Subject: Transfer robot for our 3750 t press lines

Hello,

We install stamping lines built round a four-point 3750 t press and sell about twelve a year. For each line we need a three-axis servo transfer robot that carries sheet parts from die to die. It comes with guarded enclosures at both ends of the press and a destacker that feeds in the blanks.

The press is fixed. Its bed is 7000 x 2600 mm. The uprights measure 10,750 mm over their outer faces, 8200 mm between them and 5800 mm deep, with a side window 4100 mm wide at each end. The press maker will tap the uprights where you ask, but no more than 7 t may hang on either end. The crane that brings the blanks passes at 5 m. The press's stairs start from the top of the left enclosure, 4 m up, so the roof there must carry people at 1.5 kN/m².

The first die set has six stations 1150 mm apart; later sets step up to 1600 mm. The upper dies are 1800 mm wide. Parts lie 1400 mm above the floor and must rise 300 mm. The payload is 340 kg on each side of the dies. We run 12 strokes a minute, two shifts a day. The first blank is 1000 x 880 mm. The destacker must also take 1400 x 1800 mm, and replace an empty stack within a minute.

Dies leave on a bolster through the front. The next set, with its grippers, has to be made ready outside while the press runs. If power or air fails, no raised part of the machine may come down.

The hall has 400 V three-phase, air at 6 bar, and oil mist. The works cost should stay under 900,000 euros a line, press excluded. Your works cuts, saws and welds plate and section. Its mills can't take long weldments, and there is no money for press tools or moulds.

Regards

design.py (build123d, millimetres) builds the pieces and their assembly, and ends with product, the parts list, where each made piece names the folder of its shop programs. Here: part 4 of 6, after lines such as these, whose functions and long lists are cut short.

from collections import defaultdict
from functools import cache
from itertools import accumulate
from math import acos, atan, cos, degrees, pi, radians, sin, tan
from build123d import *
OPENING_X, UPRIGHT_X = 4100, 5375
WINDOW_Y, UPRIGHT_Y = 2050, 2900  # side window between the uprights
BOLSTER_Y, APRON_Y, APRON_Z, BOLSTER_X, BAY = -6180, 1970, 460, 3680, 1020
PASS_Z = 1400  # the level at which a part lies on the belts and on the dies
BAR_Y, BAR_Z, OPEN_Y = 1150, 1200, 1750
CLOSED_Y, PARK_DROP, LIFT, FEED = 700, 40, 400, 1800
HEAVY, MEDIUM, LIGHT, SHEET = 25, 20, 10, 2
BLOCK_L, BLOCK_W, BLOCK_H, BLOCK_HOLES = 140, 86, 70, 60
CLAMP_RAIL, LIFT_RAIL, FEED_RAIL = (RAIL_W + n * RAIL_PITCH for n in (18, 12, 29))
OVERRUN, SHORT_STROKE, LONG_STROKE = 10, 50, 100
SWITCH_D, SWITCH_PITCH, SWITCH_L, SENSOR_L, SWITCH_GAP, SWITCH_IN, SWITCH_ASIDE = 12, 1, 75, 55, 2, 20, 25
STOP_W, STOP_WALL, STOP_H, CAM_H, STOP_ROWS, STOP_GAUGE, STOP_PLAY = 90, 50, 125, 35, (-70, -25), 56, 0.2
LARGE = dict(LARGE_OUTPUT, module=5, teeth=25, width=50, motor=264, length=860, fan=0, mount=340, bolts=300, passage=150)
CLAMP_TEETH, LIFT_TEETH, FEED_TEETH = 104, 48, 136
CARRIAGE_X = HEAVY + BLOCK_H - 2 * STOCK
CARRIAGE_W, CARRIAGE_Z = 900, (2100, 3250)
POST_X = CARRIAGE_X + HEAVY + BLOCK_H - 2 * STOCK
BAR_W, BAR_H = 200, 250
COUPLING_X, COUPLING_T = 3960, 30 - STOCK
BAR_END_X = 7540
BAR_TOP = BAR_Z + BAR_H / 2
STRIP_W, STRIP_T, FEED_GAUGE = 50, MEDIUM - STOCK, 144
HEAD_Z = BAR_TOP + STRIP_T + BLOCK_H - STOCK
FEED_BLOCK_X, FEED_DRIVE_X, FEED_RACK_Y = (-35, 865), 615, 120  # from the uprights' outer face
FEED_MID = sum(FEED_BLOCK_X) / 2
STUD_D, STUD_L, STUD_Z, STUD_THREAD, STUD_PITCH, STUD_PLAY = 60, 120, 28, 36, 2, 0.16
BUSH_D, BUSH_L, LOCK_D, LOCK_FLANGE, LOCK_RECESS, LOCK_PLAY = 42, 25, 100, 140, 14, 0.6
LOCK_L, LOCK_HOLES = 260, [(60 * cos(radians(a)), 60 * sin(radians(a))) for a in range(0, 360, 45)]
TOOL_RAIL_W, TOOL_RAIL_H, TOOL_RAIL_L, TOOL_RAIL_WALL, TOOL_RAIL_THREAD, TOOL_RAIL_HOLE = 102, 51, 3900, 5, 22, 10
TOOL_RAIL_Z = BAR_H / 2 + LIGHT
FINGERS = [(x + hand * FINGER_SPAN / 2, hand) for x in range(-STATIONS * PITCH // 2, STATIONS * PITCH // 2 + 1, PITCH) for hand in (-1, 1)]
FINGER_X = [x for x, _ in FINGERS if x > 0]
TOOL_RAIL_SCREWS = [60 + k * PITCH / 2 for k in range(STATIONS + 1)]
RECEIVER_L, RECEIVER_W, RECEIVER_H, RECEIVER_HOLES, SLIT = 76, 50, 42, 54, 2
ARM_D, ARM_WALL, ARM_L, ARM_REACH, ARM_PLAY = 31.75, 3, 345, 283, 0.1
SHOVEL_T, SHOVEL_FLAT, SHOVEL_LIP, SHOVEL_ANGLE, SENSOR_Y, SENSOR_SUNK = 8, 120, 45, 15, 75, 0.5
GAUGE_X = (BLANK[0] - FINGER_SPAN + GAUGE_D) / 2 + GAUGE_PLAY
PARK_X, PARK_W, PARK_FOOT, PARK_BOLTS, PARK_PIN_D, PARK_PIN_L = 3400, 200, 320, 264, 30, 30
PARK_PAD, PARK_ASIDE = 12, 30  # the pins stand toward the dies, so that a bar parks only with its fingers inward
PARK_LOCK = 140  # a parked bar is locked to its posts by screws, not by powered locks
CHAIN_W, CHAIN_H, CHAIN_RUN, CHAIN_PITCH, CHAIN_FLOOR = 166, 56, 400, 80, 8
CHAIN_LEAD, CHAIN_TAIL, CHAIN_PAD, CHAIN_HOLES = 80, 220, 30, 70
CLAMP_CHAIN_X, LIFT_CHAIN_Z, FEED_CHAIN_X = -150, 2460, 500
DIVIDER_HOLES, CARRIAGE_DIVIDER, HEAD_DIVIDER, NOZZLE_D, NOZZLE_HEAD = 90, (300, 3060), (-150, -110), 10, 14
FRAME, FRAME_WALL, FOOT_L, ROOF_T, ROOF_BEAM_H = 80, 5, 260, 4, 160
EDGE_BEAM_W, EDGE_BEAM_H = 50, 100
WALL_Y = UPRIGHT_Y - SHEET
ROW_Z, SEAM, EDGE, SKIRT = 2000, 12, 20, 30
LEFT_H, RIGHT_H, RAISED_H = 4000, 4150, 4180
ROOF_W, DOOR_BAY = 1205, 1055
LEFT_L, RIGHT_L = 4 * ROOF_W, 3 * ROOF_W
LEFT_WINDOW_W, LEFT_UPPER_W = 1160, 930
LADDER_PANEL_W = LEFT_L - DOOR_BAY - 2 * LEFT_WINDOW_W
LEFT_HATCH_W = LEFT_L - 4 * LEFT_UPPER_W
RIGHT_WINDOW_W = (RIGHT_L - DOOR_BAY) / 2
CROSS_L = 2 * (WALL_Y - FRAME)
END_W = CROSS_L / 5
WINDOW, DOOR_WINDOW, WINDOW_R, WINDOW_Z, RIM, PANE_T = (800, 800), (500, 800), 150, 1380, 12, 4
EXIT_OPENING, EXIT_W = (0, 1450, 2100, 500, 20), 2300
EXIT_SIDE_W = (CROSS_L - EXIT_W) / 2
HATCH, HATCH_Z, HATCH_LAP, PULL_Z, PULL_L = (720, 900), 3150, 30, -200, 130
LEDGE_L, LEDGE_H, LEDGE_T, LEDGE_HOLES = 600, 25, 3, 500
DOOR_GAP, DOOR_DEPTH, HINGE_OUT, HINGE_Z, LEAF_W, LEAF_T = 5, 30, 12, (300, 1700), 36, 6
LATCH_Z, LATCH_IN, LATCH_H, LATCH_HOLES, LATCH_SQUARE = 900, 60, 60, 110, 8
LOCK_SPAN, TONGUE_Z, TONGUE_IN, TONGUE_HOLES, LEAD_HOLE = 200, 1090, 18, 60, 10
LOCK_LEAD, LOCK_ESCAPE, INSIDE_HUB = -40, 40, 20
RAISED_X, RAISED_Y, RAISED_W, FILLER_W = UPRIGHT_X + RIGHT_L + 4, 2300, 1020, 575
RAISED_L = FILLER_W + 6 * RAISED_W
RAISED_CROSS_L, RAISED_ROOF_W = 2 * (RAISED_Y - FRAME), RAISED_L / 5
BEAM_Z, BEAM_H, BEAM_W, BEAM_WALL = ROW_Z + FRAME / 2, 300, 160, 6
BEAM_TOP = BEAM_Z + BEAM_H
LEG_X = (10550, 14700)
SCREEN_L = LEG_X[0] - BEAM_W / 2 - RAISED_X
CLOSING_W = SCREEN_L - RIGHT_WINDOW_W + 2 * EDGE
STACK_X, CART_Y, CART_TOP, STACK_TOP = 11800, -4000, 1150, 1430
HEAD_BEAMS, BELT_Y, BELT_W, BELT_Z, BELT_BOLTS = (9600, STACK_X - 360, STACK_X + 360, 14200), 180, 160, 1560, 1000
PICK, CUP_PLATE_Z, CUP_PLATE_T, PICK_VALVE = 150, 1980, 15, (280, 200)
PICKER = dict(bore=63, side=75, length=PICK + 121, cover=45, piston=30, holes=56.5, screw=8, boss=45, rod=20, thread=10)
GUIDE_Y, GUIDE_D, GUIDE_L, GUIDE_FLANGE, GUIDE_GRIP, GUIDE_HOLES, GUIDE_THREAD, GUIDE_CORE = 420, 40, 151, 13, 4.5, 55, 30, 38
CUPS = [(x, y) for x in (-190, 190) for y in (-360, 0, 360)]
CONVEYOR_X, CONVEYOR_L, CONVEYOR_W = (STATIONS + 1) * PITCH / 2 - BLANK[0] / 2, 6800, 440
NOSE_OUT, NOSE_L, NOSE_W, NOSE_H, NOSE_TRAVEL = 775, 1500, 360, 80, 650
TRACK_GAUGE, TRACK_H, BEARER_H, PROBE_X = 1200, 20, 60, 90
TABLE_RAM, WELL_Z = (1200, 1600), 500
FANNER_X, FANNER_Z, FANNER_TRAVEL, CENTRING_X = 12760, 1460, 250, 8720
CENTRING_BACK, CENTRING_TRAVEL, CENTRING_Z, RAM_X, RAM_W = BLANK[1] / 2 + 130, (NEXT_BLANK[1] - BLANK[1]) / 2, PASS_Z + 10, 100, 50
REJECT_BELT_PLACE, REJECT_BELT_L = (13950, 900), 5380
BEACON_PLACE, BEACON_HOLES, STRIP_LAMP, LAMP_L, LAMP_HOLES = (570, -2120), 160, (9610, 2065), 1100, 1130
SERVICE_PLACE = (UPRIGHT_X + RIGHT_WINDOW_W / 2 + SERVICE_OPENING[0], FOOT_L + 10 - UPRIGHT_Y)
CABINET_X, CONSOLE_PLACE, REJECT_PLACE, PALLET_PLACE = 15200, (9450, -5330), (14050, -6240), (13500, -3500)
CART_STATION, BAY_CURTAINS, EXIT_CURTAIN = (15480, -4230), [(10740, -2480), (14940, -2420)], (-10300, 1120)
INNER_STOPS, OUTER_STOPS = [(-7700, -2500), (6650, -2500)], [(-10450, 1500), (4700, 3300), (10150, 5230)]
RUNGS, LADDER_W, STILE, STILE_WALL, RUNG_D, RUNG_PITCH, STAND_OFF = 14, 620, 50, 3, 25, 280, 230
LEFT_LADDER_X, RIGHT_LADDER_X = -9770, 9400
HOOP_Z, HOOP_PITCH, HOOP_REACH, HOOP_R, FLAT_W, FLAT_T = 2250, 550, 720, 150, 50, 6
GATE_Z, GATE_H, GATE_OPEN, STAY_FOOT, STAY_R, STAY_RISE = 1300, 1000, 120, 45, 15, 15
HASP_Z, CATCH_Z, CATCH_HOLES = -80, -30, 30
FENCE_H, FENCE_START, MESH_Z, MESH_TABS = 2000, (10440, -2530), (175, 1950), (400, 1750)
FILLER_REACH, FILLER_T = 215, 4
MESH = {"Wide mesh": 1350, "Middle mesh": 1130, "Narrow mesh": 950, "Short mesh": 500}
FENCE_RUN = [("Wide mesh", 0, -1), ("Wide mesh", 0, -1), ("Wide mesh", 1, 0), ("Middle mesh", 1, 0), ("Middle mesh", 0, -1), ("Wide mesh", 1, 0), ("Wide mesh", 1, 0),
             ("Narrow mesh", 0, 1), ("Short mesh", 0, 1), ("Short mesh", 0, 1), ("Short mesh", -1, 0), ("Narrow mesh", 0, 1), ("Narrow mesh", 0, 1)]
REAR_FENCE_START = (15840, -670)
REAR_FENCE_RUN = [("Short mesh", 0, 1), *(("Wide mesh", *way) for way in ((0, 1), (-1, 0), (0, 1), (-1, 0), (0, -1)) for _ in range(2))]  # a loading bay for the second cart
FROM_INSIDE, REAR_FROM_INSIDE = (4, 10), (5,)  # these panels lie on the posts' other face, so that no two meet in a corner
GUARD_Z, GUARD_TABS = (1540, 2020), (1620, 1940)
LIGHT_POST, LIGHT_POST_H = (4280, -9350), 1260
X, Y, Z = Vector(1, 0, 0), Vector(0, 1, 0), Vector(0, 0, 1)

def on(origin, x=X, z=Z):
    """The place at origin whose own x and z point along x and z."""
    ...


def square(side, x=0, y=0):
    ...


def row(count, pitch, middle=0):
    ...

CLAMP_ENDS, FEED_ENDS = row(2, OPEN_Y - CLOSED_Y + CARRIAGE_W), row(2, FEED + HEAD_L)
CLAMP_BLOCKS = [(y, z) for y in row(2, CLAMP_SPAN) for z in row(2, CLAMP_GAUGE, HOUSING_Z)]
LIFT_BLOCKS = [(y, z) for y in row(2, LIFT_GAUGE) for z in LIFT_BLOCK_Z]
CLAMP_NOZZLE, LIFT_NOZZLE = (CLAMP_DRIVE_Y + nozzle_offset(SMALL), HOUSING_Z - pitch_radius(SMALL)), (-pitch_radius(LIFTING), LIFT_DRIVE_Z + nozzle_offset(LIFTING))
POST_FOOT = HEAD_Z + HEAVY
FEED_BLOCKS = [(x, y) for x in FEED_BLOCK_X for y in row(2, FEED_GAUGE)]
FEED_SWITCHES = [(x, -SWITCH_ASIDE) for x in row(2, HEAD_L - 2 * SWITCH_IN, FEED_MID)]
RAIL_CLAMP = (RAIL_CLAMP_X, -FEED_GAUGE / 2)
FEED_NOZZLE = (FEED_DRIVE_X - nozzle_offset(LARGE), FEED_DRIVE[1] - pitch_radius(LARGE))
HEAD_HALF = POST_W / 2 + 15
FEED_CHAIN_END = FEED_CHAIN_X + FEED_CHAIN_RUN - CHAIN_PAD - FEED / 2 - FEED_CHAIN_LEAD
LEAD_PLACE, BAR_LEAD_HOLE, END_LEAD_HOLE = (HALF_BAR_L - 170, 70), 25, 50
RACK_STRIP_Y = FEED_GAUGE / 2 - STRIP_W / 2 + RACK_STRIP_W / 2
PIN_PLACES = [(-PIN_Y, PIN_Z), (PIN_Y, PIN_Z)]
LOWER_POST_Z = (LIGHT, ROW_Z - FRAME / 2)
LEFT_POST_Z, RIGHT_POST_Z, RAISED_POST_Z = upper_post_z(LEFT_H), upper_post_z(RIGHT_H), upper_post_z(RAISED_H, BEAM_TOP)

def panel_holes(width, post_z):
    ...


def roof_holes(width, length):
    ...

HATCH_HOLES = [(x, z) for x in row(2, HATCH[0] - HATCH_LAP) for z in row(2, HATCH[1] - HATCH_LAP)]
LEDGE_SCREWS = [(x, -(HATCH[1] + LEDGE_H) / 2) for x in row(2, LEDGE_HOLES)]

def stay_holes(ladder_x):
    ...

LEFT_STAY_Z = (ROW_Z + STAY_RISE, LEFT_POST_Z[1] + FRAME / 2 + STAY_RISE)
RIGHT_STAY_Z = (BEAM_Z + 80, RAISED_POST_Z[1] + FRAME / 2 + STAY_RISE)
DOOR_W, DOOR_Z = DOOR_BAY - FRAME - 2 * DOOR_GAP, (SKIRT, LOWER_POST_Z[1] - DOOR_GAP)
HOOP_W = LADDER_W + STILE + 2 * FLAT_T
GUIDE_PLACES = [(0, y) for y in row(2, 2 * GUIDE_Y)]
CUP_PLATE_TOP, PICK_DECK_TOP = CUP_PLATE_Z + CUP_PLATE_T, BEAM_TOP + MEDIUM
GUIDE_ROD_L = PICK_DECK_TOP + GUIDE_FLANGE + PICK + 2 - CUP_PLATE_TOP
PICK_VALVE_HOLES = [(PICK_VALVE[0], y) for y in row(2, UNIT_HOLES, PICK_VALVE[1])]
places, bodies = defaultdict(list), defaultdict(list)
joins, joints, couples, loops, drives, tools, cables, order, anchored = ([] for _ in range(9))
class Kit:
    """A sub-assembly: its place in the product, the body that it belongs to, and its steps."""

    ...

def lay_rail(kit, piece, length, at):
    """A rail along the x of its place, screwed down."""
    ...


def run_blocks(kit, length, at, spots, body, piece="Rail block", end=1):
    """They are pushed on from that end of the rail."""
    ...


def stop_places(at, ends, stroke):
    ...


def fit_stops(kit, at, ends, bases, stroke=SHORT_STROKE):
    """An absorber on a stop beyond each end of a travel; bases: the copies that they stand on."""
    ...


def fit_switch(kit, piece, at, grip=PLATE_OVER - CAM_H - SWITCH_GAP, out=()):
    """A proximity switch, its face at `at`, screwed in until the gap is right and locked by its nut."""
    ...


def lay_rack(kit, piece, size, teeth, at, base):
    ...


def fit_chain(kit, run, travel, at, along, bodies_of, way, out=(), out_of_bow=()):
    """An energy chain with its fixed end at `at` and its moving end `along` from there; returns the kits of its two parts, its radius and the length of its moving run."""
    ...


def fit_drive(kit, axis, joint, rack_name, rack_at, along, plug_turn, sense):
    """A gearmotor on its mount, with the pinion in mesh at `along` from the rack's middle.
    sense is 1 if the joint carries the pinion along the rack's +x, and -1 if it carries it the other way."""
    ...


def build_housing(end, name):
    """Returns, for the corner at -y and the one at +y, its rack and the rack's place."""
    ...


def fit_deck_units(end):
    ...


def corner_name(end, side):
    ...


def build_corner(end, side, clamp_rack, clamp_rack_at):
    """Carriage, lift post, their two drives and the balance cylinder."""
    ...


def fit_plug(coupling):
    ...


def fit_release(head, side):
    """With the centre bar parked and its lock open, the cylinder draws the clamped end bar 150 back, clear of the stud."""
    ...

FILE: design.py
def build_end_bar(corner, name):
    """Slides in under the guide head; on the right it has the feed rack and drive, on the left a rail clamp and its cylinder."""
    side, driven = name.split()[0], "right" in name
    head = corner.moved(body=f"{name} post")
    bar = corner.group(body=f"{side} bar")
    start, stops_at = COUPLING_X - UPRIGHT_X, Pos(FEED_MID, 0, BAR_TOP + MEDIUM)
    column = bar.put("End bar", Pos(start + COUPLING_T, 0, BAR_Z))
    socket = bar.moved(on((start, 0, BAR_Z), -Y, -X))
    face = socket.put("Socket plate", Pos(0, 0, -COUPLING_T), Z, weld=column)
    bar.put("Bar cap", on((BAR_END_X - UPRIGHT_X, 0, BAR_Z), Y, X), X, weld=column)
    pads = bar.put("Stop pad", [at * Pos(0, 0, -MEDIUM) for at in stop_places(stops_at, FEED_ENDS, LONG_STROKE)], weld=column)
    bar.put("Rail strip", Pos(FEED_MID, -FEED_GAUGE / 2, BAR_TOP), weld=column)
    strip = bar.put("Rack strip" if driven else "Rail strip", Pos(FEED_MID, RACK_STRIP_Y if driven else FEED_GAUGE / 2, BAR_TOP), weld=column)
    for piece, (x, y) in zip(("Bush", "Slotted bush"), PIN_PLACES):
        socket.put(piece, Pos(x, y, -BUSH_L), Z, 80, press=face)
    lock = socket.put("Ball lock", Pos(0, STUD_Z, 0), Z, LOCK_L + 60)
    socket.screw("Screw M8x20", [(x, STUD_Z + y, 5 - LOCK_RECESS) for x, y in LOCK_HOLES])
    fit_plug(socket)
    bar.put("Large grommet", on((FEED_CHAIN_END - 200, 0, BAR_Z - BAR_H / 2), X, -Z), -Z, 40, snap=column)
    rails = [Pos(FEED_MID, y, BAR_TOP + STRIP_T) for y in row(2, FEED_GAUGE)]
    for at in rails:
        lay_rail(bar, "Feed rail", FEED_RAIL, at)
    if driven:
        rack_at = Pos(FEED_DRIVE_X, FEED_RACK_Y, BAR_TOP + STRIP_T)
        rack_name = lay_rack(bar, "Feed rack", LARGE, FEED_TEETH, rack_at, strip)
    riders = sorted([(*at, head.body, "Rail block") for at in FEED_BLOCKS] + [(*RAIL_CLAMP, f"{side} release", "Rail clamp")] * (not driven))
    for x, y, body, piece in riders:
        run_blocks(bar, FEED_RAIL, rails[y > 0], [x - FEED_MID], body, piece)
    fit_stops(bar, stops_at, FEED_ENDS, pads, LONG_STROKE)
    corner.fit(bar, f"{name} end bar", [X * 200, Z * -120, X * 6000], 0)
    for x, y in FEED_BLOCKS:
        head.screw("Screw M10x40", [(*p, POST_FOOT) for p in square(BLOCK_HOLES, x, y)], Z, [Y * (y * 4.5), X * 4000])
    chain = fit_chain(corner, "Feed chain", FEED, on((FEED_CHAIN_END, 0, BAR_Z - BAR_H / 2), X, -Z), FEED_CHAIN_X - FEED_CHAIN_END, (bar.body, head.body), Y)
    if not driven:
        fit_release(head, side)
        loops.append({"type": "slot", "between": [bar.body, head.body], "at": head.point(FEED_MID, 0, HEAD_Z), "axis": [0, 0, 1], "along": [1, 0, 0]})
        return lock, chain, None
    joints.append({"name": f"{side} feed", "type": "slide", "on": head.body, "moves": bar.body, "at": head.point(FEED_MID, 0, HEAD_Z),
                   "axis": [-1, 0, 0], "range": [-FEED / 2, FEED / 2]})
    for at in FEED_SWITCHES:
        fit_switch(head, "Overrun switch", Pos(*at, BAR_TOP + MEDIUM + CAM_H + SWITCH_GAP), out=[Y * -300, X * 4000])
    return lock, chain, fit_drive(head, "Feed", f"{side} feed", rack_name, rack_at, 0, -90, 1)


def build_centre_bar(spot, name, way, travel, wired):
    """spot is the middle of the bar, with +y toward the dies. Returns the two studs."""
    bar = spot.group()
    ends = [bar.moved(Rot(0, 0, turn)) for turn in (0, 180)]
    halves = [ends[0].put("Centre bar half", Location())]
    halves.append(ends[1].put("Centre bar half", Location(), X, weld=halves[0]))
    couplings = [end.moved(on((COUPLING_X, 0, 0), Y, X)) for end in ends]
    faces = [coupling.put("Stud plate", Pos(0, 0, -COUPLING_T), weld=half) for coupling, half in zip(couplings, halves)]
    studs = []
    for end, coupling, face, half, side in zip(ends, couplings, faces, halves, (1, -1)):
        coupling.put("Coupling pin", [Pos(x, y, 0) for x, y in PIN_PLACES], Z, 80, press=face)
        studs.append(coupling.put("Coupling stud", Pos(0, STUD_Z, 0), Z, 80))
        fit_plug(coupling)
        end.put("Parking pad", on((PARK_X, 0, -(BAR_H + PARK_PAD + side * PARK_PAD) / 2), X, Z * side), -Z, 100, weld=half)
        end.put("Rail pad", [on((x, 0, BAR_H / 2), Y) for x in TOOL_RAIL_SCREWS], Z, 100, weld=half)
        rail = end.put("Tooling rail", Pos(0, 0, TOOL_RAIL_Z))
        end.screw("Screw M8x60", [(x, 0, TOOL_RAIL_Z + TOOL_RAIL_H) for x in TOOL_RAIL_SCREWS])
        if wired:
            end.put("Middle grommet", Pos(*LEAD_PLACE, BAR_H / 2), Z, 100, snap=half)
            end.put("Small grommet", [on((x, side * TOOL_RAIL_W / 2, TOOL_RAIL_Z + 20), X, Y * side) for x in FINGER_X], Y * side, 100, snap=rail)
    spot.fit(bar, name, way, travel)
    return studs


def fit_fingers(spot, armed):
    """Two receivers a station; on the bars in the press each holds an arm with a shovel, a gauge pin and a part sensor.
    The pins of a station stand before and behind the part and drive it along; the holders of the two bars stand at its sides."""
    top = spot.moved(Pos(0, 0, TOOL_RAIL_Z + TOOL_RAIL_H))
    receivers = top.put("Receiver", [Pos(x, 0, 0) for x, _ in FINGERS], Z, 200)
    shovels = {}
    for (x, hand), receiver in zip(FINGERS, receivers) if armed else ():
        finger = top.group(Pos(x, ARM_REACH, 0))
        arm = finger.put("Finger arm", on((0, RECEIVER_W / 2, RECEIVER_H / 2), X, -Y), clamp=receiver)
        finger.put("Receiver", Location(), Y, 100, clamp=arm)
        shovels[x] = finger.put("Shovel" if hand < 0 else "Mirrored shovel", on((0, 0, -SHOVEL_T), Y, Z), -Z, 100)
        finger.screw("Screw M8x50", [(h, 0, RECEIVER_H) for h in row(2, RECEIVER_HOLES)])
        finger.put("Gauge pin", Pos(hand * GAUGE_X, SENSOR_Y, 0), Z, 60)
        finger.screw("Screw M8x20", [(hand * GAUGE_X, SENSOR_Y, -SHOVEL_T)], -Z)
        fit_switch(finger, "Part sensor", on((0, SENSOR_Y, -SENSOR_SUNK), X, -Z), SHOVEL_T - SENSOR_SUNK)
        top.fit(finger, f"finger {len(places['Finger arm'])}", [Y * 100, Z * 300, Y * -4000], 0)
    top.screw("Screw M8x60", [(h, 0, RECEIVER_H) for x, _ in FINGERS for h in row(2, RECEIVER_HOLES, x)])
    return shovels


def build_transfer():
    site, corners = Kit(), {}
    for turn, name in ((0, "right"), (180, "left")):
        end = site.moved(Rot(0, 0, turn) * Pos(UPRIGHT_X, 0, 0))
        for side, fittings in zip((-1, 1), build_housing(end, name)):
            corners[corner_name(end, side)] = build_corner(end, side, *fittings)
        fit_deck_units(end)
    for side, turn in (("front", 0), ("rear", 180)):
        right, left = corners[f"{side} right"], corners[f"{side} left"]
        right_lock, *right_feed = build_end_bar(right[0], f"{side} right")
        spot = site.moved(Rot(0, 0, turn) * Pos(0, -BAR_Y, BAR_Z), f"{side} bar")
        studs = build_centre_bar(spot, f"{side} centre bar", X if turn else -X, 11000, True)
        left_lock, *left_feed = build_end_bar(left[0], f"{side} left")
        joins.extend([stud, lock, "clamp"] for stud, lock in zip(studs[::-1] if turn else studs, (right_lock, left_lock)))
        shovels = fit_fingers(spot, True)
        tools.append({"on": shovels[-FINGER_X[0]], "at": spot.point(-FINGER_X[0], ARM_REACH + SHOVEL_FLAT - 20, TOOL_RAIL_Z + TOOL_RAIL_H), "payload_kg": 340})
        wire_corner(*right, *right_feed)
        wire_corner(*left, *left_feed)
        wire_fingers(spot)
    for k, turn in enumerate((0, 180)):
        spot = site.moved(Pos(0, BOLSTER_Y, 0) * Rot(0, 0, turn) * Pos(0, -OPEN_Y, BAR_Z - PARK_DROP))
        build_centre_bar(spot, f"spare bar {k + 1}", Z, 600, False)
        spot.screw("Screw M12x40", [(x, 0, -BAR_H / 2 - PARK_PAD - MEDIUM) for x in row(2, 2 * (PARK_X - PARK_LOCK))], -Z)
        fit_fingers(spot, False)


# A wall's own x runs along it, y up and z outward from its frame. Bays are (panel, width), along +x.
LEFT_LOWER = [("Ladder panel", LADDER_PANEL_W), ("Left door", DOOR_BAY), ("Left window panel", LEFT_WINDOW_W), ("Left window panel", LEFT_WINDOW_W)]
LEFT_UPPER = [("Left stay panel", LEFT_UPPER_W)] + [("Left upper panel", LEFT_UPPER_W)] * 3 + [("Left hatch panel", LEFT_HATCH_W)]
RIGHT_LOWER = [("Service panel", RIGHT_WINDOW_W), ("Right door", DOOR_BAY), ("Right window panel", RIGHT_WINDOW_W)]
RIGHT_UPPER = [("Right hatch panel", ROOF_W)] + [("Right upper panel", ROOF_W)] * 2
RAISED_UPPER = [("Filler stay panel", FILLER_W), ("Raised stay panel", RAISED_W)] + [("Raised panel", RAISED_W)] * 5
EXIT_WALL = [("Exit side panel", EXIT_SIDE_W), ("Exit panel", EXIT_W), ("Exit side panel", EXIT_SIDE_W)]
ENTRY_WALL = [(piece, END_W) for piece in ("End panel", None, None, None, "End panel")]
RAISED_ROOF = [("Raised roof sheet", 1), ("Beacon roof sheet", 1), ("Raised roof sheet", 1), ("Raised roof sheet", 1), ("Beacon roof sheet", -1)]
BEACON_X = [RAISED_X + (k + 0.5) * RAISED_ROOF_W + up * BEACON_PLACE[0] for k, (piece, up) in enumerate(RAISED_ROOF) if "Beacon" in piece]
SCREEN = [("Right window panel", RIGHT_WINDOW_W), ("Closing panel", CLOSING_W)]
AT_THE_REAR = {"Left door": "Rear panel", "Right door": "Rear panel", "Service panel": "Right window panel",
               "Left stay panel": "Left upper panel", "Filler stay panel": "Filler panel", "Raised stay panel": "Raised panel"}
GLAZED = ("Ladder panel", "Left window panel", "Right window panel", "Service panel")


def rear_of(bays):
    return [(AT_THE_REAR.get(piece, piece), width) for piece, width in reversed(bays)]


def seams(bays):
    return [0, *accumulate(width for _, width in bays)]


def post_lines(edges):
    """Posts stand behind the seams, and just inside the ends."""
    return [edges[0] + FRAME / 2, *edges[1:-1], edges[-1] - FRAME / 2]


def stand_posts(wall, bays, piece, post_z, way, beams, feet=slice(None)):
    """A post at each seam that has a panel beside it, welded to the beams that it meets."""
    names, beside = [], [None, *(name for name, _ in bays), None]
    lines = [(x, left or "", right or "") for x, left, right in zip(post_lines(seams(bays)), beside, beside[1:]) if left or right]
    for x, left, right in lines:
        kind = "Mirrored door post" if left.endswith("door") else "Door post" if right.endswith("door") else piece
        names.append(wall.put(kind, on((x, post_z[0], -FRAME / 2), Y), way, 300, weld=beams(x)))
    if piece == "Lower post":
        for (x, _, _), post in list(zip(lines, names))[feet]:
            anchored.append(wall.put("Frame foot", on((x, 0, -FOOT_L / 2), X, Y), -Y, 100, weld=post))
    return names


def glaze(kit, sheet, size):
    window = kit.moved(Pos(0, WINDOW_Z, 0))
    rubber = window.put("Rim" if size is WINDOW else "Door rim", Location(), Z, 100, snap=sheet)
    window.put("Pane" if size is WINDOW else "Door pane", Pos(0, 0, -1), Z, 100, snap=rubber)


def clad(wall, bays, post_z):
    """Screws the panels of one row to their posts."""
    points = []
    for (piece, width), x in zip(bays, seams(bays)):
        if piece is None or piece.endswith("door"):
            continue
        bay = wall.moved(Pos(x + width / 2, 0, 0))
        sheet = bay.put(piece, Location(), Z, 200)
        points += [(x + width / 2 + u, z, SHEET) for u, z in panel_holes(width, post_z)]
        if piece in GLAZED:
            glaze(bay, sheet, WINDOW)
        if "hatch" in piece:
            bay.put("Hatch ledge", Pos(0, HATCH_Z - HATCH[1] / 2, SHEET), Z, 100)
            bay.screw("Tapping screw", [(u, HATCH_Z + z, SHEET + 2 * LEDGE_T) for u, z in LEDGE_SCREWS])
            hatch = bay.group(Pos(0, HATCH_Z, SHEET))
            hatch.put("Hatch", Location())
            hatch.put("Pull", Pos(0, PULL_Z, SHEET), Z, 60)
            hatch.screw("Button screw M6x12", [(0, z, 0) for z in row(2, PULL_L, PULL_Z)], -Z)
            bay.fit(hatch, f"hatch {len(places['Hatch'])}", [Y * (LEDGE_H + 5), Z * 200], 0)
            bay.screw("Tapping screw", [(u, HATCH_Z + z, 2 * SHEET) for u, z in HATCH_HOLES])
    wall.screw("Button screw M5x12", points)


def hang_door(wall, bays, posts):
    """The door is hinged on the side of the press and opens outward; a lever on either side turns a cam behind the far post."""
    k = next(k for k, (piece, _) in enumerate(bays) if piece.endswith("door"))
    piece = bays[k][0]
    name, far = piece.lower(), -1 if piece == "Left door" else 1
    hinge_post, lock_post = posts[k:k + 2][::far]
    bay = wall.moved(Pos(seams(bays)[k] + DOOR_BAY / 2, 0, 0))
    bay.put("Door stop", on((far * (DOOR_BAY - FRAME) / 2, LATCH_Z - 200, -DOOR_DEPTH - 15), Z, -X * far), -X * far, 60, weld=lock_post)
    leaf = bay.group(body=name)
    sheet = leaf.put(piece, on((DOOR_W / 2, sum(DOOR_Z) / 2, 0), -X, -Z))
    pivot = -far * (DOOR_W + DOOR_GAP) / 2
    for z in HINGE_Z:
        hinge = leaf.moved(on((pivot, z, 0), X * far))
        fixed, moving = hinge.step([hinge.copy("Hinge frame leaf", Location(), "frame"), hinge.copy("Hinge door leaf", Location())], Z, 60)
        joins.extend([[fixed, hinge_post, "weld"], [moving, sheet, "weld"]])
    bay.fit(leaf, name, Z, 300)
    leaf = bay.moved(body=name)
    glaze(leaf.moved(Pos(0, 0, -SHEET)), sheet, DOOR_WINDOW)
    latch = leaf.moved(on((far * (DOOR_W / 2 - LATCH_IN), LATCH_Z, 0), -X * far))
    lever = latch.moved(body=f"{name} lever")
    inside = [Z * -300, X * -4000]
    rose, handle = latch.step([latch.copy("Latch plate", Location()), lever.copy("Latch lever", Location())], Z, 200)
    latch.screw("Button screw M6x12", [(0, y, -SHEET) for y in row(2, LATCH_HOLES)], -Z, inside)
    lever.put("Latch cam", on((0, 0, -FRAME - 4), -X), -Z, 60)
    lever.put("Inside lever", on((0, 0, -FRAME - 4), X, -Z), inside)
    lever.screw("Button screw M6x12", [(0, 0, -FRAME - 4 - INSIDE_HUB)], -Z, inside)
    tongue = leaf.moved(Pos(far * (DOOR_W / 2 - TONGUE_IN), TONGUE_Z, 0))
    tongue.put("Lock tongue", Location(), Z, 100)
    tongue.screw("Button screw M6x12", [(0, y, -SHEET) for y in row(2, TONGUE_HOLES)], -Z, [Z * -300, X * far * 4000])
    lock = bay.moved(Pos(far * (DOOR_BAY / 2 - EDGE), TONGUE_Z, 0))
    lock.put("Guard lock", Location(), Z, 200)
    lock.screw("Button screw M5x12", [(0, y, 4) for y in row(2, LOCK_SPAN)])
    lock.put("Small grommet", on((0, LOCK_LEAD, -FRAME), X, -Z), [Z * -300, X * far * 4000], snap=lock_post)
    lock.put("Escape button", on((0, LOCK_ESCAPE, -FRAME - 17), X, -Z), [Z * -300, X * far * 4000])
    wire_guard_lock(lock.moved(Pos(0, LOCK_LEAD, 0)), far)
    open_to = 180 - degrees((LATCH_H - 2 * HINGE_OUT + SHEET) / (DOOR_W - LATCH_IN - 10))
    joints.append({"name": f"{name} lever", "type": "hinge", "on": name, "moves": lever.body, "at": latch.point(0, 0, 0), "axis": bay.way(Z * far),
                   "range": [0, 90], "holds_by": [rose, handle]})
    joints.append({"name": name, "type": "hinge", "on": "frame", "moves": name, "at": bay.point(pivot, ROW_Z / 2, HINGE_OUT), "axis": bay.way(Y * -far),
                   "range": [0, round(open_to, 1)], "after": {f"{name} lever": 90}, "holds_by": "hand"})


def lay_roof(kit, sheets, start, width, length, height):
    """sheets: (piece, 1 or -1 if it lies turned over)."""
    for (piece, up), x in zip(sheets, row(len(sheets), width, start + len(sheets) * width / 2)):
        kit.put(piece, on((x, 0, height - ROOF_T * (up > 0)), X * up, Z * up), [Z * 10, X * (7000 if x > 0 else -7000)])
        kit.screw("Button screw M5x12", [(x + u, y, height) for u, y in roof_holes(width, length)])


def build_enclosure(side, name, length, lower, upper, post_z):
    """side is -1 on the left of the press and 1 on the right."""
    site = Kit()
    start = UPRIGHT_X if side > 0 else -UPRIGHT_X - length
    level = post_z[1] + FRAME / 2
    end_lower = EXIT_WALL if side < 0 else ENTRY_WALL
    end_upper = [(f"{name} end panel" if side < 0 or k in (0, 4) else None, END_W) for k in range(5)]
    walls = [(on((start, -WALL_Y, 0), X, -Y), lower, upper), (on((start + length, WALL_Y, 0), -X, Y), rear_of(lower), rear_of(upper))]
    end_at = on((side * (UPRIGHT_X + length), -side * CROSS_L / 2, 0), Y * side, X * side)
    frame, beams, door_posts = site.group(), [], []
    lines = post_lines([start + k * ROOF_W for k in range(length // ROOF_W + 1)])[::side]
    walkway = [start + k * ROOF_W / 3 for k in (1, 2, 4, 5)] if side < 0 else []  # more beams from the ladder to the press's stairs
    for at, low, high in walls:
        wall = frame.group(at)
        middle = wall.put(f"{name} beam", Pos(0, ROW_Z, -FRAME / 2))
        door_posts.append(stand_posts(wall, low, "Lower post", LOWER_POST_Z, -Y, lambda x: middle))
        posts = stand_posts(wall, high, f"{name} post", post_z, Y, lambda x: middle)
        top = wall.put(f"{name} beam", Pos(0, level, -FRAME / 2), Y, weld=posts)
        frame.fit(wall, f"{name} wall {len(beams) + 1}", Y, 500)
        beams.append((middle, top))
        if len(beams) == 1:
            inner = frame.put("Roof beam", [on((x, -CROSS_L / 2, level + (FRAME - ROOF_BEAM_H) / 2), Y) for x in lines[1:-1] + walkway], Y, weld=top)
            if side < 0:
                first = frame.put("Edge beam", on((-UPRIGHT_X - EDGE_BEAM_W / 2, -CROSS_L / 2, level + (FRAME - EDGE_BEAM_H) / 2), Y), Y, weld=top)
            else:
                first = frame.put("Cross beam", on((lines[0], -CROSS_L / 2, level), Y), Y, weld=top)
            roof_beams = [*inner, first, frame.put("Cross beam", on((lines[-1], -CROSS_L / 2, level), Y), Y, weld=top)]
            end_beam = frame.put("Cross beam", on((lines[-1], -CROSS_L / 2, ROW_Z), Y), Y, weld=middle)
    joins.extend([[end_beam, middle, "weld"], *([beam, top, "weld"] for beam in roof_beams)])
    stand_posts(frame.moved(end_at), end_lower, "Lower post", LOWER_POST_Z, Z, lambda x: end_beam, slice(1, -1))
    stand_posts(frame.moved(end_at), end_upper, f"{name} post", post_z, Z, lambda x: [end_beam, roof_beams[-1]])
    site.fit(frame, f"{name} frame", X * side, 6500)
    if side > 0:
        stand_units((-Y, [("Air service unit", Pos(*SERVICE_PLACE, 0))]))
    hang_door(site.moved(walls[0][0]), lower, door_posts[0])
    for at, low, high in [*walls, (end_at, end_lower, end_upper)]:
        clad(site.moved(at), low, LOWER_POST_Z)
        clad(site.moved(at), high, post_z)
    lay_roof(site, [("Roof sheet", 1)] * (length // ROOF_W), start, ROOF_W, CROSS_L, post_z[1] + FRAME + ROOF_T)


def build_pick_head(kit, beams):
    """Six cups on a plate that an air cylinder lowers to the stack, between two guide rods. beams: the four that the belts hang from."""
    deck = kit.moved(Pos(STACK_X, 0, 0))
    head = deck.moved(body="pick head")
    deck.put("Pick deck", Pos(0, 0, BEAM_TOP), weld=beams[1:3])
    for x, beam in zip(HEAD_BEAMS, beams):
        kit.put("Hanger pad", [Pos(x, y, BEAM_Z - MEDIUM) for y in row(2, BELT_BOLTS)], -Z, 100, weld=beam)
    deck.put("Guide bearing", [Pos(x, y, PICK_DECK_TOP) for x, y in GUIDE_PLACES], Z, 500)
    deck.put("Valve terminal", on((*PICK_VALVE, PICK_DECK_TOP), Y), Z, 200)
    deck.screw("Screw M8x20", [(*p, PICK_DECK_TOP + GUIDE_GRIP) for at in GUIDE_PLACES for p in square(GUIDE_HOLES, *at)] + [(*p, PICK_DECK_TOP + 8) for p in PICK_VALVE_HOLES])
    barrel, rod = deck.step([deck.copy("Pick cylinder", Pos(0, 0, PICK_DECK_TOP)), head.copy("Pick rod", Pos(0, 0, CUP_PLATE_TOP))], Z, 500)
    deck.screw("Screw M8x35", [(x, y, BEAM_TOP) for x, y in square(PICKER["holes"])], -Z)
    cups = head.group()
    cups.put("Cup plate", Pos(0, 0, CUP_PLATE_Z))
    cups.put("Guide rod", [Pos(x, y, CUP_PLATE_TOP) for x, y in GUIDE_PLACES])
    cups.screw("Screw M12x40", [(x, y, CUP_PLATE_Z) for x, y in GUIDE_PLACES], -Z)
    cups.put("Suction cup", [Pos(x, y, CUP_PLATE_Z) for x, y in CUPS], -Z, 100)
    cups.put("Thickness probe", Pos(PROBE_X, 0, CUP_PLATE_Z), -Z, 100)
    head.fit(cups, "pick head", -Z, 700)
    head.screw("Screw M10x40", [(0, 0, CUP_PLATE_Z)], -Z)
    head.put("Rod stop", [Pos(x, y, CUP_PLATE_TOP + GUIDE_ROD_L) for x, y in GUIDE_PLACES], Z, 100)
    head.screw("Screw M12x40", [(x, y, CUP_PLATE_TOP + GUIDE_ROD_L + MEDIUM) for x, y in GUIDE_PLACES])
    joints.append({"name": "pick", "type": "slide", "on": "frame", "moves": head.body, "at": deck.point(0, 0, BEAM_TOP), "axis": [0, 0, -1], "range": [0, PICK]})
    drives.append({"joint": "pick", "by": [barrel, rod], "rated": 1500, "peak": 1680, "speed": 800})
    kit.put("Overhead belt", Location(), -Z, 700)
    kit.screw("Screw M12x40", [(x, y, BEAM_Z - MEDIUM - HEAVY) for x in HEAD_BEAMS for y in row(2, BELT_BOLTS)], -Z)


def add_slide(name, parts, at, axis, travel, rated, speed, **more):
    """A bought unit's own drive, between its fixed and its moving part."""
    joints.append({"name": name, "type": "slide", "on": "frame", "moves": name, "at": list(at), "axis": list(axis), "range": [0, travel], **more})
    drives.append({"joint": name, "by": parts, "rated": rated, "peak": rated, "speed": speed})


def fit_carts(site):
    """The emptied cart runs out to the rear bay as the full one comes in from the front, and the next time the other way; a crane loads them over the fence."""
    names = ("rear cart", "front cart")
    track = site.copy("Cart track", Pos(STACK_X, 0, 0))
    carts = [site.copy("Stack cart", Pos(STACK_X, y, 0), name) for y, name in zip((0, CART_Y), names)]
    tables = [site.copy("Lift table", Pos(STACK_X, y, 0), f"{name} table") for y, name in zip((0, CART_Y), names)]
    site.step([track, *carts, *tables], -Y, 12000)
    for y, name, cart, table, stack in zip((0, CART_Y), names, carts, tables, ("Blank stack", "Next blank stack")):
        site.put(stack, Pos(STACK_X, y, CART_TOP), [Z * 20, Y * -7000], 0, f"{name} table", rests=table)
        add_slide(name, [track, cart], (STACK_X, y, TRACK_H), Y, -CART_Y, 4000, 250, **({"after": {names[0]: -CART_Y, "fanner": FANNER_TRAVEL}} if y else {}))
        add_slide(f"{name} table", [cart, table], (STACK_X, y, WELL_Z), Z, STACK_TOP - CART_TOP, 105000, 25, on=name)
    fanner = site.step([site.copy("Fanner stand", Pos(FANNER_X, 0, 0)), site.copy("Fanning magnets", Pos(FANNER_X, 0, 0), "fanner")], Y, 6000)
    add_slide("fanner", fanner, (FANNER_X, 0, FANNER_Z), X, FANNER_TRAVEL, 900, 100)
    anchored.extend([track, fanner[0]])


def fit_centring(site):
    sides = {"front centring": -1, "rear centring": 1}
    guides = [site.copy("Centring guide", on((CENTRING_X, 0, CENTRING_Z), X, Z * side), name) for name, side in sides.items()]
    portal = site.copy("Centring station", Pos(CENTRING_X, 0, 0))
    site.step([portal, *guides], Z, 3000)
    for (name, side), guide in zip(sides.items(), guides):
        add_slide(name, [portal, guide], (CENTRING_X + RAM_X, side * (CENTRING_BACK + CENTRING_TRAVEL), CENTRING_Z), Y * side, CENTRING_TRAVEL, 500, 50)
    anchored.append(portal)


def build_destacker():
    site = Kit()
    end, level = RAISED_X + RAISED_L, RAISED_POST_Z[1] + FRAME / 2
    screen_posts, end_bays = [("Right window panel", RIGHT_WINDOW_W + FRAME / 2)], [("Raised end panel", RAISED_CROSS_L / 4)] * 4
    walls = [(on((RAISED_X, -RAISED_Y, 0), X, -Y), RAISED_UPPER, SCREEN, False), (on((end, RAISED_Y, 0), -X, Y), rear_of(RAISED_UPPER), rear_of(SCREEN), True)]
    end_at = on((end, -RAISED_CROSS_L / 2, 0), Y, X)
    frame = site.group()
    roof_lines, beam_lines = post_lines([RAISED_X + k * RAISED_ROOF_W for k in range(6)]), [*HEAD_BEAMS, end - BEAM_W / 2]
    for at, bays, _, rear in walls:
        wall = frame.group(at)
        along = lambda x: end - x if rear else x - RAISED_X
        mains = [wall.put("Main beam", Pos(0, BEAM_Z + BEAM_H / 2, -BEAM_W / 2))]
        mains.append(wall.put("Main beam", on((RAISED_L, BEAM_Z + BEAM_H / 2, -BEAM_W / 2), -X, -Z), X, weld=mains[0]))
        half = lambda pair, x: pair[x > RAISED_L / 2]
        for x in map(along, LEG_X):
            leg = wall.put("Leg", on((x, MEDIUM, -BEAM_W / 2), Y), -Y, weld=half(mains, x))
            anchored.append(wall.put("Parking foot", on((x, 0, -BEAM_W / 2), X, Y), -Y, 100, weld=leg))
        lintel = wall.put("Short beam", Pos(rear * (RAISED_L - SCREEN_L), ROW_Z, -FRAME / 2), Z, weld=mains[rear])
        stand_posts(wall.moved(Pos(rear * (RAISED_L - screen_posts[0][1]), 0, 0)), screen_posts, "Lower post", LOWER_POST_Z, -Y, lambda x: lintel)
        for x in seams(bays)[1:-1]:
            wall.put("Panel lug", on((x + LIGHT / 2, BEAM_TOP - 15, 0), Z, -X), Z, 100, weld=half(mains, x))
        posts = list(zip(post_lines(seams(bays)), stand_posts(wall, bays, "Raised post", RAISED_POST_Z, Y, lambda x: half(mains, x))))
        tops = [wall.put("Raised beam", Pos(k * RAISED_L / 2, level, -FRAME / 2), Y, weld=[post for x, post in posts if (x > RAISED_L / 2) == k]) for k in (0, 1)]
        frame.fit(wall, f"raised wall {rear + 1}", Y, 500)
        if not rear:
            roof_beams = frame.put("Raised cross beam", [on((x, -RAISED_CROSS_L / 2, level), Y) for x in roof_lines], Y)
            beams = frame.put("Destacker beam", [on((x, BEAM_W - RAISED_Y, BEAM_Z + BEAM_H / 2), Y) for x in beam_lines], Y)
        joins.extend([[*tops, "weld"], *([beam, half(tops, along(x)), "weld"] for beam, x in zip(roof_beams, roof_lines))])
        joins.extend([beam, half(mains, along(x)), "weld"] for beam, x in zip(beams, beam_lines))
    stand_posts(frame.moved(end_at), end_bays, "Raised post", RAISED_POST_Z, Z, lambda x: [roof_beams[-1], beams[-1]] if FRAME < x < RAISED_CROSS_L - FRAME else roof_beams[-1])
    build_pick_head(frame, beams[:-1])
    site.fit(frame, "raised frame", X, 3000)
    pipe_pick_head(site.moved(Pos(STACK_X, 0, 0)))
    for at, bays, screen, rear in walls:
        clad(site.moved(at), bays, RAISED_POST_Z)
        clad(site.moved(at * Pos(rear * (RAISED_L - seams(screen)[-1]), 0, 0)), screen, LOWER_POST_Z)
    clad(site.moved(end_at), end_bays, RAISED_POST_Z)
    lay_roof(site, RAISED_ROOF, RAISED_X, RAISED_ROOF_W, RAISED_CROSS_L, RAISED_H)
    for piece, x in zip(("White beacon", "Red beacon"), BEACON_X):
        site.put(piece, Pos(x, BEACON_PLACE[1], RAISED_H))
        site.screw("Button screw M5x16", [(x, y, RAISED_H + 8) for y in row(2, BEACON_HOLES, BEACON_PLACE[1])])
    lamp = site.moved(on((STRIP_LAMP[0], -RAISED_Y, STRIP_LAMP[1]), X, -Y))
    lamp.put("Strip lamp", Location(), Z, 200)
    lamp.screw("Button screw M5x12", [(x, 0, 4) for x in row(2, LAMP_HOLES)])
    fit_carts(site)
    guard = site.moved(on((sum(LEG_X) / 2, -RAISED_Y, 0), X, -Y))
    guard.put("Upper guard", Location(), Z, 200)
    guard.screw("Button screw M5x12", [(x, z, 4) for x in row(2, LEG_X[1] - LEG_X[0] - BEAM_W + 2 * EDGE) for z in GUARD_TABS])


def build_ladder(wall, name, stile_piece, stays, gate_open):
    """wall: the place on the floor where the ladder's stays meet the wall. stays: (level, how far the face there stands out)."""
    ladder = wall.group(Pos(0, 0, STAND_OFF))
    rungs = [(k + 1) * RUNG_PITCH for k in range(RUNGS)]
    stiles = [ladder.put(stile_piece, on((-LADDER_W / 2, LIGHT, 0), Y))]
    steps = ladder.put("Ladder rung", [on(((STILE - LADDER_W) / 2, z, 0), Y, X) for z in rungs], X, weld=stiles[0])
    stiles.append(ladder.put(stile_piece, on((LADDER_W / 2, LIGHT, 0), Y), X, weld=steps))
    for side, stile in zip((-1, 1), stiles):
        anchored.append(ladder.put("Ladder foot", on((side * LADDER_W / 2, 0, 0), X, Y), -Y, 100, weld=stile))
        ladder.put("Ladder stay", [on((side * (LADDER_W + STILE) / 2, z, out - STAND_OFF), X * side) for z, out in stays], X * side, 100, weld=stile)
    front = HOOP_REACH - STILE / 2
    hoops = ladder.put("Ladder hoop", [on((HOOP_W / 2, HOOP_Z + k * HOOP_PITCH, front), -X, -Z) for k in range(4)], Z, 800, weld=stiles)
    middle = HOOP_Z + 1.5 * HOOP_PITCH
    for x, out, way in [(x, front, Z) for x in (-140, 140)] + [(s * HOOP_W / 2, z, X * s) for s in (-1, 1) for z in (240, 490)]:
        ladder.put("Cage strap", on((x, middle, out), Y, way), way, 100, weld=hoops)
    wall.fit(ladder, f"{name} ladder", Z, 600)
    wall.screw("Screw M8x20", [(x, z, out + LIGHT) for z, out in stays for x in stay_holes(0)])
    hang_gate(wall.moved(Pos(0, GATE_Z, STAND_OFF + STILE / 2)), f"{name} gate", stiles, gate_open)


def hang_gate(bay, name, stiles, angle):
    """A plate over the lower rungs, which swings outward until the leaves of its hinges meet; a magnet keeps it shut, and a hasp takes the user's padlock."""
    inside = (LADDER_W - STILE) / 2
    pivot = Pos(inside - DOOR_GAP / 2, 0, HINGE_OUT)
    swung = pivot * Rot(0, angle, 0) * pivot.inverse()
    bay.put("Gate hasp", on((LIGHT - inside, HASP_Z, -SHEET), Z, -X), [X * 20, Z * 400], weld=stiles[0])
    catch = bay.moved(on((LIGHT - inside, HASP_Z + CATCH_Z, -SHEET), Z, X))
    catch.put("Gate catch", Location(), [Z * 20, X * 400])
    catch.screw("Button screw M5x16", [(-15, y, 8) for y in row(2, CATCH_HOLES)], Z, [X * 400])
    gate = bay.group(body=name)
    sheet = gate.put("Ladder gate", swung * Pos(0, 0, -SHEET))
    for z in row(2, GATE_H - 160):
        at = on((pivot.position.X, z, 0), -X)
        fixed, moving = gate.moved(swung).step([gate.copy("Hinge frame leaf", at, "frame"), gate.copy("Hinge door leaf", swung * at)], Z, 60)
        joins.extend([[fixed, stiles[1], "weld"], [moving, sheet, "weld"]])
    bay.fit(gate, name, Z, 900)
    open_to = 180 + 2 * degrees(atan((HINGE_OUT - LEAF_T) / LEAF_W))
    joints.append({"name": name, "type": "hinge", "on": "frame", "moves": name, "at": bay.point(pivot.position), "axis": bay.way(Y),
                   "range": [-angle, round(open_to - angle, 1)], "holds_by": "hand"})


def build_fence(start, run, from_inside=()):
    site, spots = Kit(), [Vector(*start)]
    for piece, x, y in run:
        spots.append(spots[-1] + Vector(x, y) * MESH[piece])
    for spot in spots:
        post = site.group(Pos(spot))
        column = post.put("Fence post", on((0, 0, 0), Z, X))
        anchored.append(post.put("Fence shoe", Location(), -Z, 250, weld=column))
        post.put("Post cap", Pos(0, 0, FENCE_H), Z, 60, press=column)
        site.fit(post, f"fence post {len(places['Fence post'])}", Z, 500)
    for k, ((piece, x, y), a, b) in enumerate(zip(run, spots, spots[1:])):
        along = Vector(x, y) * (-1 if k in from_inside else 1)
        panel_at = site.moved(on((a + b) / 2 + along.cross(Z) * (FRAME / 2), along, along.cross(Z)))
        panel_at.put(piece, Location(), Z, 100)
        panel_at.screw("Button screw M5x12", [(u, z, 4) for u in row(2, MESH[piece] - FRAME + 2 * EDGE) for z in MESH_TABS])
    return spots


def fit_filler(spot, toward, out):
    """On that face of a fence's last post, reaching toward the wall."""
    site, face = Kit(), spot + out * (FRAME / 2)
    site.put("Fence filler", on(face + out * FILLER_T * (toward.cross(Z) != out), toward, toward.cross(Z)), out, 60)
    site.screw("Button screw M5x12", [face + out * FILLER_T + toward * x + Z * z for x in (-EDGE, EDGE) for z in MESH_TABS], out)


def stand_units(*units):
    """Bought units that are anchored to the floor; each is the side that it comes from and a list of (piece, place)."""
    site = Kit()
    for way, parts in units:
        anchored.append(site.step([site.copy(piece, at) for piece, at in parts], way, 4000)[0])


def stand_stop(piece, place, level):
    """A station with an emergency stop button that looks along +y."""
    at = Pos(*place, 0)
    stand_units((Z, [(piece, at), ("Station button", at * on((0, 45, level), X, Y))]))

def build_surroundings():
    site = Kit()
    for name, way in (("infeed nose", X), ("outfeed nose", -X)):
        at = on(way * CONVEYOR_X, way)
        parts = site.step([site.copy("Line conveyor", at), site.copy("Conveyor nose", at, name)], way, 4000)
        add_slide(name, parts, way * (CONVEYOR_X + NOSE_OUT) + Z * PASS_Z, way, NOSE_TRAVEL, 1000, 100)
        anchored.append(parts[0])
    fit_centring(site)
    for place in INNER_STOPS:
        stand_stop("Stop column", place, 1150)
    build_enclosure(-1, "Left", LEFT_L, LEFT_LOWER, LEFT_UPPER, LEFT_POST_Z)
    build_enclosure(1, "Right", RIGHT_L, RIGHT_LOWER, RIGHT_UPPER, RIGHT_POST_Z)
    build_destacker()
    build_ladder(site.moved(on((LEFT_LADDER_X, -UPRIGHT_Y, 0), X, -Y)), "left", "Ladder stile", [(z, 0) for z in LEFT_STAY_Z], GATE_OPEN)
    build_ladder(site.moved(on((RIGHT_LADDER_X, -RAISED_Y, 0), X, -Y)), "right", "Long stile", list(zip(RIGHT_STAY_Z, (0, SHEET))), 0)
    pallet = site.group(Pos(*PALLET_PLACE, 0))
    deck = pallet.put("Reject pallet", Pos(0, 0, FRAME))
    anchored.extend(pallet.put("Pallet skid", [on((x, -880, FRAME / 2), Y) for x in (-450, 450)], -Z, 100, weld=deck))
    site.fit(pallet, "pallet", Z, 300)
    cabinet, console = Pos(CABINET_X, -RAISED_Y, 0), Pos(*CONSOLE_PLACE, 0)
    stand_units((X, [("Pump cabinet", cabinet), ("Cabinet window", cabinet)]),
                (-Y, [("Console", console), ("Console desk", console), ("Stop button", console * on((0, 120, 780), Y, -X))]),
                (Y, [("Reject belt", on((*REJECT_BELT_PLACE, 0), -Y))]), (-Y, [("Reject conveyor", on((*REJECT_PLACE, 0), Y))]))
    front, rear = build_fence(FENCE_START, FENCE_RUN, FROM_INSIDE), build_fence(REAR_FENCE_START, REAR_FENCE_RUN, REAR_FROM_INSIDE)
    for spot, toward, out in ((front[0], Y, X), (front[-1], Y, -X), (rear[-1], -Y, X)):
        fit_filler(spot, toward, out)
    x, y = EXIT_CURTAIN
    stand_units(*((Z, [("Safety column", on((*place, 0), way))]) for place, way in (*zip(BAY_CURTAINS, (X, -X)), ((x, -y), Y), ((x, y), -Y))))
    stand_stop("Cart station", CART_STATION, 1200)
    for place in OUTER_STOPS:
        stand_stop("Stop column", place, 1150)
    for side in (-1, 1):
        spot = Pos(side * LIGHT_POST[0], LIGHT_POST[1], 0)
        stand_units((Z, [("Light post", spot), *(("Light post band", spot * Pos(0, 0, z)) for z in (330, 780, LIGHT_POST_H - 50))]))


# ======== Cables and hoses

LANES = {"clamp": -63, "lift": -37, "feed": -7, "bus": 15, "lock": 27, "brake": 37, "grease": 46, "air": 62}
SHEATH = {"bus": "green rubber", "air": "blue plastic", "lock": "blue plastic", "brake": "blue plastic", "grease": "white plastic", "vacuum": "black plastic", "earth": "green plastic", "sensor": "yellow rubber"}


def via(kit, point, way):
    return [kit.body, kit.point(*point), kit.way(Vector(way).normalized())]


def cable(kind, d, *points):
    cables.append({"d": d, "finish": SHEATH.get(kind, "orange rubber"), "through": list(points)})


def through_chain(chain, lane):
    """From the fixed end of an energy chain round its bow to the moving end."""
    still, moving, radius, length = chain
    low, bow = CHAIN_FLOOR + CHAIN_H / 2, length - CHAIN_PAD
    arc = [via(moving, (bow + radius * sin(a), lane, low + radius * (1 - cos(a))), (cos(a), 0, sin(a))) for a in row(5, pi / 4, pi / 2)]
    return [via(still, (0, lane, low), X), *arc, via(moving, (-CHAIN_PAD, lane, low + 2 * radius), -X)]


def backward(points):
    return [[body, point, [-v for v in way]] for body, point, way in reversed(points)]


def grease_carriage(corner):
    """From the carriage's divider to its eight blocks and the nozzles of the clamp and the lift rack."""
    (y, z), front, back = CARRIAGE_DIVIDER, CARRIAGE_X + HEAVY, CARRIAGE_X - 19
    over = lambda k: [via(corner, (front + 14, y - 10 * k, z + 20), Z), via(corner, (front + 25, y - 10 * k - 30, CARRIAGE_Z[1] - 10), Z),
                      via(corner, (front - 12, y - 10 * k - 40, CARRIAGE_Z[1] + 20), -X), via(corner, (back - 5, 205, CARRIAGE_Z[1] - 42), -Y)]
    across = lambda k: [via(corner, (front + 14, y - 20 + 10 * k, z - 20), -Z), via(corner, (front + 12, 180, z - 60 - 6 * k), -Y), via(corner, (front + 12, 100, z - 60 - 6 * k), -Y)]
    for k, (block_y, block_z) in enumerate(CLAMP_BLOCKS):
        s = 1 if block_y > 0 else -1
        inner = block_y - s * BLOCK_L / 2
        down = [via(corner, (back, inner - s * 50, level + 25), -Z) for level in sorted({block_z, CLAMP_BLOCKS[-1][1]}, reverse=True)]
        cable("grease", 4, *over(k), *([via(corner, (back - 5, inner + 90, CARRIAGE_Z[1] - 42), -Y)] if s < 0 else []), *down, via(corner, (back, inner, block_z), Y * s))
    cable("grease", 4, *over(-1), via(corner, (back, LIFT_NOZZLE[0], CARRIAGE_Z[1] - 150), -Z), via(corner, (back, LIFT_NOZZLE[0], LIFT_NOZZLE[1] + 80), -Z),
          via(corner, (CARRIAGE_X - 7, LIFT_NOZZLE[0], LIFT_NOZZLE[1] + 8), -Z))
    for k, (block_y, block_z) in enumerate(LIFT_BLOCKS):
        s, up = 1 if block_y > 0 else -1, 1 if block_z > z else -1
        inner, cap = block_y - s * (BLOCK_W / 2 - 2), block_z - up * (BLOCK_L / 2 - 10)
        cable("grease", 4, *across(k), via(corner, (front + 12, s * 50, cap - up * 20), Z * up), via(corner, (front + 16, inner, cap), Y * s))
    cable("grease", 4, *across(4), via(corner, (front + 6, CLAMP_NOZZLE[0] + 120, CLAMP_NOZZLE[1] + 50), -Z), *(via(corner, (front + 6, CLAMP_NOZZLE[0] + reach, CLAMP_NOZZLE[1]), -Y) for reach in (70, 8)))


def grease_head(post, driven):
    """From the head's divider round its edge to the four feed blocks, and to the nozzle of the feed rack."""
    (x, y), under = HEAD_DIVIDER, HEAD_Z - 12
    start = lambda k: [via(post, (x - 10 * k, y - 20, POST_FOOT + 16), -Y), via(post, (x - 10 * k, -HEAD_HALF - 22, HEAD_Z + 14), -Z), via(post, (x - 10 * k, 20 - HEAD_HALF, under), Y)]
    for k, (block_x, block_y) in enumerate(FEED_BLOCKS):
        between = [via(post, (x + 50, block_y / 12, under), X), via(post, (block_x - BLOCK_L, block_y / 12, under), X)] if block_x > FEED_MID else []
        cable("grease", 4, *start(k - 1), via(post, (x - 10 * k + 10, min(block_y, 0 if between else block_y) - 40, under), Y), *between, via(post, (block_x - BLOCK_L / 2, block_y, under), X))
    if driven:
        cable("grease", 4, *start(3), via(post, (x - 30, HEAD_HALF - 20, under), Y), via(post, (x - 30, HEAD_HALF + 22, HEAD_Z + 14), Z), via(post, (x + 50, HEAD_HALF - 5, POST_FOOT + 12), X),
              via(post, (POST_X + 80, HEAD_HALF - 5, POST_FOOT + 8), X), via(post, (FEED_NOZZLE[0] - 8, FEED_NOZZLE[1], POST_FOOT + 7), X))
